Manicurists need a cuticle nipper: a small hand tool that trims softened cuticle, hangnails and nail corners flush with the skin. They make many short cuts a day, so the jaws must open again by themselves and the hand must not tire. After each client the tool is steam-sterilised in a tray pocket. There it has to rest with its jaws shut, with nothing loose to mislay. The head slides on skin, so it must be smooth and must not trap debris. Users also pull the handles apart, and this must do no damage.

The maker is a general hand-tool firm. It has machining, presses, forging, heat treatment, grinding, polishing, plating and plastics moulding, and it can call on outside foundries, spring makers, wire and strip mills and fastener suppliers.

| Need | Target or limit |
|---|---|
| Cutting edge length | 7 to 10 mm |
| Force at mid-edge, for a 50 N squeeze at mid-grip | at least 130 N |
| Gap between shut edges, unsqueezed | at most 0.03 mm |
| Self-opening, measured at the points | 3 to 6 mm |
| Squeeze to shut the empty jaws, oiled or dry | at most 7 N |
| Handles pulled apart at mid-grip | 30 N, no damage |
| Life of the self-opening action | 500,000 squeezes |
| Joint, proud of or below the head's faces | at most 0.1 mm |
| Mass | at most 60 g |
| Tray pocket, tool shut | 125 × 60 × 12 mm |
| Sterilising | steam at 134 °C, no rust |
| Volume | 60,000 a year |
| Cost at the works | at most €5 |

**Design reasoning**

**Force and reach**

I start with the levers. A 50 N squeeze must give 130 N at the middle of the edge, a ratio of at least 2.6. The edge runs from the point to 8.2 mm behind it and rises 2.5 mm on the way, so it is about 8.5 mm long. With the pivot 23 mm behind the point, mid-edge is 19 mm in front of the pivot. The palm presses on the bow of the handles, 60 mm behind it. That gives 60/19 = 3.2, or 158 N. The handles end 110 mm from the point and measure about 52 mm across when shut, which suits the tray pocket.

**Two levers, one flat joint**

The halves must cross, and there are two good ways to do it. In a box joint one half passes through a slot in the other. It guides well, but a 7 mm head would split into three layers of little more than 2 mm, and the outer half has to be opened hot and closed round the inner one. The €5 decides against that. In a lap joint each half keeps one layer of 3.5 mm, and every face of the joint can be reached by a cutter from above or below. I take the lap joint.

The lower lap leaves its jaw over a section about 4.3 mm wide and 3.5 mm thick. The cut bends it with 158 N × 12.3 mm = 1,940 N mm, or about 180 MPa. Just behind the edge the hollowed jaw narrows to under 3 mm, and I estimate 250 to 300 MPa there. Hardened steel carries both easily.

For the halves I want a stainless steel that hardens. 304 doesn't. High-carbon cutlery grades hold an edge longer but cost more to buy and grind. 420 at 50 to 54 HRC is the choice, with a satin polish and no plating to flake in steam.

At 120,000 halves a year, forging dies pay. Milling from bar would waste most of the metal, and castings would still need all the same finishing. The dies part in the lap plane, along the handles' widest line, with 7° of draft on the head. The two forgings are mirror images, because the jaw rises further above the parting than it goes below, so each needs its own impression. Sides, laps, jaws and the handles' inner faces are then milled. The handles are rounded outside, broadest in the bow, and carry one cross groove each.

**Edges that meet and nothing else**

The tool must cut flush, so the outer blade face is the one laid on the skin, and the bevel belongs on the hollowed underside. The wedge is 40° and ends sharp. The hollow runs out in a 2 mm radius behind the heel. A lens-shaped opening, more than 2 mm wide, parts the jaws behind the edge.

The edges butt, and they are the closing stop. The lap shoulders stay about 1 mm apart, and 0.3 mm at their nearest corner, since they would otherwise hold the jaws open as the edges wear. I let the points meet first, with 0.02 mm left at the heel for a squeeze to shut.

**The pivot**

A pivot screw could be adjusted, but its slot would trap debris on the head and it could work loose. A rivet ground flush meets the 0.1 mm limit. A plain rivet, though, clamps both laps as it is set. I give this one a step. A 4.47 mm journal turns in the lower lap's 4.5 mm bore, and a 3.5 mm tail is spread in the upper half. The journal is 0.01 mm longer than the lower lap is thick, so setting it clamps only the upper half. It is soft 304, headed from wire and ground in one plunge.

Opening is stopped in the joint at 18.4°, where a 1 mm facet on the lower lap meets a square shoulder. This contact acts only about 1.9 mm off the pivot's centre line. A 30 N pull therefore becomes 30 × 60 / 1.9 = 950 N on the rivet. Over the tail's 9.6 mm² that is 99 MPa in mean shear, below the roughly 120 MPa at which annealed 304 yields. But the peak in a round section is a third higher, 132 MPa. A stop with a longer lever would be loaded less, but it would need a wider head.

**Opening by itself, resting shut**

Two leaves, one on each handle, are the familiar answer. They always hold the handles open, and at 11° the tool is about 64 mm wide, too wide for the pocket. They would need a catch as well. A coil at the joint would collect debris. I use one leaf that swivels on a screw in one handle. At work its long leg points toward the joint and pushes on a straight shelf inside the other handle. Turned half round, it lies along its own handle and the jaws rest shut.

The screw's seat is a flat 9.2 mm long at the bottom of a shallow valley whose sides rise 15.5° each way. The leaf's 6 mm wide root has corners about 4.0 mm from the screw's axis, and the flat runs 4.06 mm before its blends begin, so the root turns clear. The short tail rises only 12.5°, so it presses an embossed pip on the handle. Two notches, 0.25 mm deep, take the pip at work and when parked.

The leaf is 0.7 mm hard 301 strip. I estimate 3.5 N at the grip to shut it when oiled. That is 210 N mm, or about 13 N at the shoe, 16 to 17 mm behind the pivot. In the leg's long bend, where that push has a lever of some 18 mm and the leaf is 4 mm wide, the stress is roughly 13 × 18 / (4 × 0.7² / 6) = 716 MPa, about half the strip's strength. The shoe curls 65°, so it slides on its curve and not on its cut end.

The leaf comes from a progressive die, which asks for one thickness and generous bends; the tightest inner radius is 4 mm. It is stress-relieved after forming.

The screw tightens on its own shoulder, so a leaf with play doesn't carry it round as it turns. The shoulder is 0.78 mm long, which leaves 0.08 mm of play over the leaf. At the tight end of its tolerance almost none is left, and swinging such a leaf dry could loosen the screw. Since nothing may come loose, the thread is also locked, with an anaerobic compound rated well above 134 °C. The screw is headed from 304 with a rolled M2 thread. I don't count on a catalogue screw with so short a shoulder, so apart from the compound I buy only bar, wire and strip.

**Putting it together**

The leaf and screw go on first, while no second handle stands in the driver's line. Both threads are degreased and primed, because the compound sets slowly on stainless steel. Only a trace goes on the screw's thread, clear of the leaf, and it cures before any oil is used. Then the laps are laid together, and the rivet goes in from below and is spread. The pair is ground flush, oiled and worked until it falls open freely. The bevels are ground last and the edges honed with the jaws shut, because only the riveted pair shows how they meet. Then the tool is degreased, passivated and oiled again.

**Check against the brief**

- Edge length: met, 8.5 mm within 7 to 10 mm.
- Edge force: met oiled, 158 N less the leaf's share, or about 147 N. Not shown dry: about 140 N is left once a dry leaf has taken its 5.5 N of the squeeze. Friction in a dry joint could use up most of the remaining margin, so that case is to be tested, and the pivot moved forward if it falls short.
- Shut edges: not met as drawn. They are 0.02 mm apart at the heel, but an empty 50 N squeeze could make that 0.02 + 0.05 = 0.07 mm. It also depends on honing, so each pair is held against a light.
- Self-opening: to be tested. The free leaf as drawn reaches 13°, or 5.2 mm, but its tail tips it within the screw's play, so I estimate 4.6 mm nominal. A leaf and screw with all their tolerances the same way would miss the band by up to about 0.6 mm. Such a leaf is reset at final inspection.
- Shutting force: estimated 3.5 N oiled and 5.5 N dry; to be tested.
- Handles pulled apart: not met by the sum. The rivet's mean shear of 99 MPa is under yield, but its peak isn't, and bending between the laps adds to it. A thicker tail or stronger wire must be worked out, then tested.
- Life: to be tested. At 716 MPa I expect about a million squeezes.
- Joint flush: met, as both ends are ground with the head.
- Smooth head: not shown. Its side edges are drawn sharp and need rounding, and the gaps at the lap shoulders can hold debris. If washing doesn't clear them, they must be widened.
- Mass: met, 53 g of the 60 g allowed.
- Tray pocket: met, 111.5 mm over the parked leaf, about 52 mm wide, and 8.8 mm thick at the handles, inside 125 × 60 × 12 mm. Only the flat tray keeps the jaws shut; if carrying shakes them open, the parked leaf needs a catch.
- Steam: not shown. All is stainless and unplated, but hardened 420 can still rust. Rust over repeated cycles is to be tested; if it appears, the halves need a steel with more chromium.
- Volume: the dies suit 60,000 a year, but the honing time is still to be worked out.
- Cost: not costed, which must be done before release, honing included. The lap joint, 420 steel, single leaf and unplated finish serve it.

Some weak spots stay open, and the cutting edges, the rivet and the head's sharp side edges need a change before release. With the edges as closing stop, a 50 N squeeze on empty jaws may flatten them by about 0.05 mm at the heel. Each pair is therefore to be squeezed at 50 N and honed back at the points, in turn, until the gap stays within 0.03 mm; the narrow flat this leaves may cost some keenness, so trial pairs must first show that it still cuts softened cuticle cleanly. The opening stop lies close to the pivot and loads the rivet hard. At the tight end of the screw's tolerance only the compound keeps a dry leaf from loosening it, so the lock is to be tried under a dry, swinging leaf after repeated steaming; at the loose end the pip clicks weakly, so the shoulder needs a closer tolerance. The compound also makes a worn leaf harder to change. The pip is a deep emboss close to the tail's edge, and the leg's 30 mm bend springs back a good deal, so the die needs a try-out for both.

The model that follows doesn't have the honed flat on its cutting edges, the rounded side edges or a stronger rivet yet.

design.py (build123d, millimetres) builds the pieces and their assembly, and ends with product, the parts list, where each made piece names the folder of its shop programs. Its other words: bodies: what moves as one, the first standing still; joins: how the copies of a body hold; joints: a tree, each at 0 in the pose drawn; after: joints that move first; holds_by: the pair that keeps a setting, or hand, or load; lifted: off the floor for this move; flexible: thin and springy; stops: copies that meet at the end of a range; order: each copy with the way it comes from, and how far; show: about six seconds of the product at work; set: formed after fitting; bends: pressed aside as the other moves; limbs: a latch, tab or flap that bends as part of its piece; yearly: how many are made in a year; spec: the ratings, loads, sizes and flows of such a product; tolerances: datums, sizes and fits that matter, by piece.

FILE: design.py
"""Cuticle nipper: two forged halves on a flush rivet, and a leaf spring that swivels on its screw.

A half is drawn with x from the point, y toward the spring half's handle and z from the lap plane, where the dies part.
"""
from functools import cache
from math import acos, atan2, degrees, hypot, radians, tan

from build123d import *

LENGTH = 110
FAR = 2 * LENGTH

# Forging of the head: x, inner y, outer y, height above and depth below the parting
BLANK = [(-2, -0.9, 0.4, 1.5, 1), (-1, -2, 1.2, 3.9, 1.6), (8, -4.8, 1.2, 6.4, 3), (13.5, -5.4, 1.2, 5, 4.6),
         (16.7, -5.6, 5.6, 4.6, 4.6), (33.5, -6.2, 6.6, 4.6, 4.6)]
DRAFT = 7
COVE = (35.3, -2.6, 6.1, 3.6, 3.6)

# Handle: x, inner y as forged, outer y, half height
HANDLE = [(37.2, -0.2, 6.2, 3.3), (45, 2.5, 9.6, 3.4), (54, 7.7, 14.3, 3.8), (63, 12.8, 19.6, 4.1), (72, 16.8, 24.3, 4.3),
          (81, 18.3, 26, 4.4), (90, 19.5, 25.6, 4.2), (98, 18.7, 23.5, 3.8), (104, 16.5, 20.6, 3.1), (107.5, 14.9, 18.3, 2.3),
          (109.3, 14.5, 16.7, 1.7), (LENGTH, 15, 15.9, 0.8)]
CREST = 0.28  # the highest line, as a share of the width from the inside
GROOVE_AT, GROOVE_RING, GROOVE_R = (60.9, 12.7), 5, 0.8
SPREAD = 31  # of the flat inner face
SPRING_CROTCH, PLAIN_CROTCH = (0.9, 16), (1.9, 10)  # y and radius at its root: the plain half's runs straight for longer, under the leaf's shoe
SEAT_AT, SEAT_HALF, SEAT_R, TRACK_L = (71.1, 17.8), 4.6, 4, 15  # the flat on which the leaf's broad root turns clear, and the track that fades into the bow
SEAT_ANGLE = SPREAD / 2  # midway between inner face and track, so that the tail presses alike on both
NOTCH_R, NOTCH_DEPTH = 2, 0.25
NOTCH_ENDS = {1: (3.2, 11.2), -1: (6.3, 7.8)}  # from the seat's ends: the tail's pip clicks into the long notch at work, the short one when parked
SEAT = Plane(Pos(SEAT_AT) * Rot(Z=SEAT_ANGLE) * Rot(X=90))

# Head
HALF_T = 3.5
NOSE, WAIST, NECK = (12, 4.15), (33, 5), (38.5, 7.6)  # x and half width of the sides
SWEEP_X, RISE_X, RISE_R = 14.5, 12.5, 35  # the top sweeps up to the heel, the underside rises to the point
FRONT, REAR_X = (16.4, 4.35), 33.8  # outer corner of the front shoulder; rear edge of the lap on the centre line
SLANT, GAP = 28, 1.1  # of the shoulders
STOP_SLANT, STOP_L = 0, 1  # the lower front shoulder is square: a facet on the lap meets it flat, and stops the opening
LENS, SLIT = (9.6, 1.4), (13.5, 0.35)  # x and half width of the relief opening
CORNER_R = 1.7  # inside corners take the cutter's radius

POINT_Z, HEEL = 2.7, (8.2, 5.2)
RAKE = degrees(atan2(HEEL[1] - POINT_Z, HEEL[0]))
BLADE_FALL = 26.5
WEDGE, HOLLOW_L, HOLLOW_R = 40, 9.3, 2  # blade face and hollow meet in a sharp edge; the hollow runs out in a cove behind the heel
HEEL_GAP = 0.02  # the points meet first, and a squeeze shuts the edges back to the heel
TOE = degrees(atan2(HEEL_GAP / 2, HEEL[0]))
GRIND = 0.12  # stock on the edge and on every ground face

# Shoulder rivet: the spring half is staked tight against its step, the plain half turns on its journal
PIVOT_X, JOURNAL_D, TAIL_D, SINK, PIVOT_PLAY = 23, 4.5, 3.5, 0.8, 0.03
LAP_PLAY = 0.01  # the journal is so much longer than the plain lap is thick, so setting can't clamp it

# Leaf, as formed: from the screw outward, runs of straight length, inner radius and bend
LEAF_T = 0.7
LEG = [(2.6, 8, 16), (7, 30, 14), (16.4, 4, -65), (1, 0, 0)]  # the shoe curls on round the handle's end, so that it slides on its curve
TAIL = [(2.6, 8, 12.5), (8.3, 0, 0)]
LEAF_HALF_WIDTH = [(-7, 2.4), (0, 3), (8, 2.8), (16, 1.9), (24, 1.4)]
SHOE_R = 1.4
TAIL_R, PIP_D, PIP_H = 1.4, 1, 0.4  # the pip is embossed toward the handle and presses 0.4, in a tip wide enough for it
LEAF_HOLE = 2.6

# Screw
HEAD_D, HEAD_H, HEAD_R, SLOT_W, SLOT_H, SLOT_TURN = 3.5, 1.4, 0.3, 0.5, 0.7, 123
THREAD, PITCH, THREAD_L = 2, 0.4, 2.6  # M2 x 0.4 to ISO 261
SHOULDER_D, SHOULDER_L = 2.5, LEAF_T + 0.08  # tightened on its shoulder, and its thread locked with compound, so that the leaf can't undo it
SHOULDER_TOL = 0.055  # each way on its length: shorter, the head clamps the leaf; longer, the pip loses its click
UNDERCUT_D = 1.5  # one pitch long, so that the shoulder seats before the thread runs out
TAP_DEPTH, DRILL_DEPTH = 3.2, 4.4  # flat-bottomed


def section(x, inner, outer, above, below, full=0.707, crest=CREST, draft=0):
    """Four quarters of ellipses about the parting; a larger full makes them squarer."""
    ridge, lean = inner + crest * (outer - inner), tan(radians(draft))
    quarters = [(inner, lean, above), (outer, -lean, above), (outer, lean, -below), (inner, -lean, -below)]
    return Face(Wire(Edge.make_bezier((x, y, 0), (x, y + slope * z, z), (x, ridge, z), weights=[1, full, 1]) for y, slope, z in quarters))


@cache
def make_forging():
    head = [section(*row, full=3, crest=0.5, draft=DRAFT) for row in BLANK]
    handle = [section(*row, row[-1]) for row in HANDLE]
    with BuildPart() as forging:
        loft(handle)
        with Locations(Pos(GROOVE_AT) * Rot(Z=SPREAD) * Rot(Y=90)):
            Torus(GROOVE_RING, GROOVE_R, mode=Mode.SUBTRACT)
        loft([head[-1], section(*COVE, full=1.2, crest=0.45), handle[0]])
        loft(head, ruled=True)
    return forging.part


def side_y(x):
    return NOSE[1] + (x - NOSE[0]) * (WAIST[1] - NOSE[1]) / (WAIST[0] - NOSE[0])


def front_x(y, slant):
    return FRONT[0] + (y - FRONT[1]) * tan(radians(slant))


def rear_x(y):
    return REAR_X + y * tan(radians(SLANT))


corner_x, corner_y = PIVOT_X - FRONT[0] - GAP, side_y(FRONT[0] + GAP)
OPEN = round(degrees(atan2(corner_y, corner_x) - acos((PIVOT_X - FRONT[0]) / hypot(corner_x, corner_y))), 1)  # at the stop


def outline(slant, crotch):
    """From the neck round the lap and the jaw to the end of the handle's inner face; the bevels take the stock off the cutting edge."""
    heel, point, (crotch_y, root_r) = (HEEL[0] - GRIND, GRIND), (-GRIND, GRIND), crotch
    corner, rear_y = Vector(front_x(corner_y, slant) + GAP, corner_y), -side_y(rear_x(-WAIST[1]))
    facet = corner - Vector(0, STOP_L).rotate(Axis.Z, -OPEN)
    front = [facet, (facet.X, -SLIT[1])] if slant == STOP_SLANT else [(front_x(-SLIT[1], slant) + GAP, -SLIT[1])]
    seat_start, seat_end = (SEAT.from_local_coords((u, 0)) for u in (-SEAT_HALF, SEAT_HALF))
    root = (seat_start.X - (seat_start.Y - crotch_y) / tan(radians(SPREAD)), crotch_y)
    with BuildLine() as line:
        lap_side = Line(WAIST, corner)
        TangentArc(WAIST, NECK, tangent=-(lap_side % 0))
        FilletPolyline(corner, *front, (SLIT[0], -SLIT[1]), (LENS[0], -LENS[1]), heel, radius=CORNER_R)
        Line(heel, point)
        jaw_side = Line((NOSE[0], -NOSE[1]), (rear_x(rear_y), rear_y))
        TangentArc(jaw_side @ 0, point, tangent=-(jaw_side % 0))
        FilletPolyline(jaw_side @ 1, (rear_x(crotch_y), crotch_y), root, seat_start, seat_end, seat_end + (TRACK_L, 0), radius=[CORNER_R, root_r, SEAT_R, SEAT_R])
    return line.wire()


def jaw_arcs():
    """Seen from the side: the sweep of the top and the rise of the underside."""
    with BuildLine() as arcs:
        TangentArc((SWEEP_X, HALF_T), (HEEL[0], HEEL[1] + GRIND / 2), tangent=(-1, 0))
        RadiusArc((0, POINT_Z - GRIND / 2), (RISE_X, -HALF_T), RISE_R)
    return arcs.edges()


def edge_plane(fall):
    """A plane through the cutting edge, x along it, that falls toward the side of the jaw."""
    return Plane(Pos(Z=POINT_Z) * Rot(Z=-TOE) * Rot(Y=-RAKE) * Rot(X=fall))


def lap_slot(slant, wide=NECK[1]):
    """The room for the other half's lap."""
    return [(front_x(wide, slant), -wide), (front_x(SLIT[1], slant), -SLIT[1]), (SLIT[0], -SLIT[1]), (SLIT[0], wide),
            (rear_x(-wide) + GAP, wide), (rear_x(wide) + GAP, -wide)]


def half(lap, lap_slant, shoulder_slant, bore, crotch):
    """The forging as milled and ground; lap is 1 where it lies on top, and -1 underneath."""
    forging, rim, arcs = make_forging(), outline(lap_slant, crotch), jaw_arcs()
    neck, bow = sorted((rim @ 0, rim @ 1), key=lambda end: end.X)
    with BuildPart() as part:
        add(forging)
        with BuildSketch():  # sides, relief opening and inner face
            with BuildLine():
                add(rim)
                Polyline(neck, (neck.X, FAR), (FAR, 0), (bow.X, 0), bow)
            make_face()
        extrude(amount=FAR, both=True, mode=Mode.INTERSECT)
        with BuildSketch(Plane.XZ):  # top and underside of the head
            with BuildLine():
                add(arcs)
                Polyline(arcs[0] @ 1, (0, HEEL[1]), arcs[1] @ 0)
                Polyline((RISE_X, -HALF_T), (NECK[0], -HALF_T), (NECK[0], -FAR), (FAR, 0), (NECK[0], FAR), (NECK[0], HALF_T), (SWEEP_X, HALF_T))
            make_face()
        extrude(amount=FAR, both=True, mode=Mode.INTERSECT)
        with BuildSketch(edge_plane(BLADE_FALL)):  # blade face
            Rectangle(2 * SWEEP_X, 2 * SWEEP_X)
        extrude(amount=HALF_T, mode=Mode.SUBTRACT)
        with BuildSketch(edge_plane(BLADE_FALL + WEDGE + 90)):  # hollow, seen along its fall
            RectangleRounded(2 * (HOLLOW_L + HOLLOW_R), 2 * HALF_T, HOLLOW_R, align=(Align.CENTER, Align.MAX))
        extrude(amount=SWEEP_X, both=True, mode=Mode.SUBTRACT)
        with BuildSketch(Plane.XY.offset(0 if lap > 0 else -LAP_PLAY)):  # lap
            Polygon(*lap_slot(shoulder_slant), align=None)
        extrude(amount=2 * HALF_T, dir=(0, 0, -lap), mode=Mode.SUBTRACT)
        with Locations(Plane((PIVOT_X, 0, lap * HALF_T), z_dir=(0, 0, lap))):
            CounterSinkHole(bore / 2, bore / 2 + SINK, counter_sink_angle=90)
    return part.part


def notch_line(way):
    """The ends of a notch's axis, measured from the seat: on the track (1) or the inner face (-1)."""
    face = Plane(Pos(X=way * SEAT_HALF) * Rot(Y=-way * SEAT_ANGLE))
    return [face.from_local_coords((way * along, 0, NOTCH_R - NOTCH_DEPTH)) for along in NOTCH_ENDS[way]]


def make_spring_half():
    body = half(1, SLANT, STOP_SLANT, TAIL_D, SPRING_CROTCH)
    with BuildPart() as part:
        add(body)
        with Locations(SEAT):  # tapped hole
            CounterBoreHole((THREAD - PITCH) / 2, THREAD / 2, TAP_DEPTH, DRILL_DEPTH)
        for way in NOTCH_ENDS:
            start, end = map(SEAT.from_local_coords, notch_line(way))
            with BuildSketch(Plane((start + end) / 2, x_dir=end - start, z_dir=(0, 0, 1))):
                SlotCenterToCenter((end - start).length, 2 * NOTCH_R)
                split(bisect_by=Plane.XZ)
            revolve(axis=Axis(start, end - start), mode=Mode.SUBTRACT)
    return part.part


def make_plain_half():
    return half(-1, STOP_SLANT, SLANT, JOURNAL_D, PLAIN_CROTCH).mirror(Plane.XZ)


def make_rivet():
    journal, tail = (JOURNAL_D - PIVOT_PLAY) / 2, TAIL_D / 2
    with BuildPart() as rivet:
        with BuildSketch(Plane.XZ):
            Polygon((0, -HALF_T), (JOURNAL_D / 2 + SINK, -HALF_T), (journal, SINK + PIVOT_PLAY / 2 - HALF_T), (journal, 0), (tail, 0),
                    (tail, HALF_T - SINK), (tail + SINK, HALF_T), (0, HALF_T), align=None)
        revolve(axis=Axis.Z)
    return rivet.part


def leaf_line(runs, way):
    """The middle of the strip, from the screw along the leg (1) or the tail (-1)."""
    at, heading = Vector(0, LEAF_T / 2), Vector(way, 0)
    with BuildLine() as line:
        for straight, radius, angle in runs:
            at = Line(at, at + heading * straight) @ 1
            if angle:
                bend = JernArc(at, heading, radius + LEAF_T / 2, way * angle)
                at, heading = bend @ 1, bend % 1
    return line.wire()


def leaf_plan():
    """The leaf's outline, seen along the screw."""
    tail, shoe = (leaf_line(TAIL, -1) @ 1).X + TAIL_R, (leaf_line(LEG, 1) @ 1).X - SHOE_R
    with BuildSketch() as plan:
        with BuildLine():
            Spline((tail, TAIL_R), *LEAF_HALF_WIDTH, (shoe, SHOE_R))
            mirror(about=Plane.XZ)
            RadiusArc((tail, -TAIL_R), (tail, TAIL_R), TAIL_R)
            RadiusArc((shoe, SHOE_R), (shoe, -SHOE_R), SHOE_R)
        make_face()
    return plan.face()


def make_leaf_spring():
    leg, tail, plan = leaf_line(LEG, 1), leaf_line(TAIL, -1), leaf_plan()
    at, heading = tail @ (1 - TAIL_R / tail.length), tail % 1
    pip = Plane((at.X, 0, at.Y), z_dir=(-heading.Y, 0, heading.X))
    with BuildPart() as leaf:
        with BuildSketch(Plane.XZ):
            trace([*leg.edges(), *tail.edges()], LEAF_T)
        extrude(amount=HALF_T, both=True)
        extrude(plan, amount=leg.length / 2, both=True, mode=Mode.INTERSECT)
        Hole(LEAF_HOLE / 2)
        for level, mode in ((LEAF_T / 2, Mode.ADD), (-LEAF_T / 2, Mode.SUBTRACT)):
            with Locations(pip.offset(level)):
                Cone(PIP_D / 2 + PIP_H, PIP_D / 2, PIP_H, align=(Align.CENTER, Align.CENTER, Align.MIN), mode=mode)
    return leaf.part


def make_spring_screw():
    top = SHOULDER_L + HEAD_H
    with BuildPart() as screw:
        with BuildSketch(Plane.XZ):
            Polygon((0, -THREAD_L), (THREAD / 2, -THREAD_L), (THREAD / 2, -PITCH), (UNDERCUT_D / 2, -PITCH), (UNDERCUT_D / 2, 0), (SHOULDER_D / 2, 0),
                    (SHOULDER_D / 2, SHOULDER_L), (HEAD_D / 2, SHOULDER_L), (HEAD_D / 2, top), (0, top), align=None)
        revolve(axis=Axis.Z)
        fillet(edges().sort_by(Axis.Z)[-1], HEAD_R)
        with Locations((0, 0, top)):
            Box(HEAD_D, SLOT_W, 2 * SLOT_H, mode=Mode.SUBTRACT)
    return screw.part


bow_x, *_, bow_z = max(HANDLE, key=lambda row: row[-1])
LYING = Pos(X=RISE_X) * Rot(Y=-degrees(atan2(bow_z - HALF_T, bow_x - RISE_X))) * Pos(-RISE_X, 0, HALF_T)
ON_PIVOT, ON_SEAT = LYING * Pos(X=PIVOT_X), LYING * SEAT.location

if __name__ == "__main__":
    assembly = Compound(children=[
        LYING * make_spring_half(),  # Spring half-1
        LYING * make_plain_half(),  # Plain half-1
        ON_PIVOT * make_rivet(),  # Rivet-1
        ON_SEAT * make_leaf_spring(),  # Leaf spring-1
        ON_SEAT * Rot(Z=SLOT_TURN) * make_spring_screw(),  # Spring screw-1
    ])

UP, INWARD = LYING.z_axis.direction, ON_SEAT.z_axis.direction
SPRUNG = 13
LEG_ROOT, LEG_SHUT = (9.7, 0, 2), 9.5

product = {
    "name": "Cuticle nipper",
    "yearly": 60000,
    "pieces": {
        "Spring half": {"folder": "spring_half", "material": "stainless steel 420", "finish": "stainless steel",
                        "threads": [{"male": False, "d": THREAD, "pitch": PITCH, "from": SEAT.origin, "to": SEAT.offset(-TAP_DEPTH).origin}]},
        "Plain half": {"folder": "plain_half", "material": "stainless steel 420", "finish": "stainless steel"},
        "Rivet": {"folder": "rivet", "material": "stainless steel 304", "finish": "stainless steel", "set": True},
        "Leaf spring": {"folder": "leaf_spring", "material": "stainless spring steel 301", "finish": "stainless steel", "flexible": True},
        "Spring screw": {"folder": "spring_screw", "material": "stainless steel 304", "finish": "stainless steel",
                         "threads": [{"male": True, "d": THREAD, "pitch": PITCH, "from": [0, 0, -PITCH], "to": [0, 0, -THREAD_L]}]},
    },
    "bodies": {"spring lever": ["Spring half-1", "Rivet-1", "Spring screw-1"], "plain lever": ["Plain half-1"], "leaf": ["Leaf spring-1"]},
    "joins": [["Rivet-1", "Spring half-1", "stake"]],
    "joints": [
        {"name": "jaws", "type": "hinge", "on": "spring lever", "moves": "plain lever", "at": ON_PIVOT.position, "axis": -UP,
         "range": [0, OPEN], "holds_by": "hand", "lifted": True},
        {"name": "swivel", "type": "hinge", "on": "spring lever", "moves": "leaf", "at": ON_SEAT.position, "axis": INWARD,
         "after": {"jaws": OPEN}, "holds_by": ["Leaf spring-1", "Spring half-1"], "lifted": True},  # the tail's pip clicks in at 0 and 180
    ],
    "stops": [{"joint": "jaws", "at": at, "between": ["Plain half-1", "Spring half-1"]} for at in (0, OPEN)],
    # The leg follows the handles, and bends all along its length
    "limbs": [{"name": "leg", "of": "Leaf spring-1", "box": [[LEG_ROOT[0], -HALF_T, 0], [LENGTH, HALF_T, LENGTH]],
               "at": (ON_SEAT * Pos(LEG_ROOT)).position, "axis": ON_SEAT.y_axis.direction, "range": [0, LEG_SHUT], "after": {"jaws": OPEN, "swivel": 180}}],
    "bends": [["Leaf spring-1", "Plain half-1"], ["Leaf spring-1", "Spring half-1"]],
    "order": [
        {"put": ["Spring half-1"]},
        {"put": ["Leaf spring-1"], "from": INWARD, "travel": 8},
        {"put": ["Spring screw-1"], "from": INWARD, "travel": 8},  # before the plain handle stands in the driver's line
        {"put": ["Plain half-1"], "from": -UP, "travel": 15},
        {"put": ["Rivet-1"], "from": -UP, "travel": 15},  # the riveted pair is then ground flush, oiled, worked in, and sharpened shut
    ],
    "show": [
        {"move": {"jaws": OPEN}, "seconds": 1},
        {"move": {"swivel": 180}, "seconds": 1.5},
        *[{"move": {"jaws": jaws, "leg": leg}, "seconds": 0.6} for jaws, leg in [(SPRUNG, 0), (0, LEG_SHUT)] * 3],
    ],
    "tolerances": {"Spring screw": {"features": [{"at": [THREAD / 2, 0, 0], "place": SHOULDER_TOL}]}},
    "spec": {"size": [LENGTH, None, None], "grams": 53, "loads": [{"joint": "jaws", "newtons": 100}]},
}
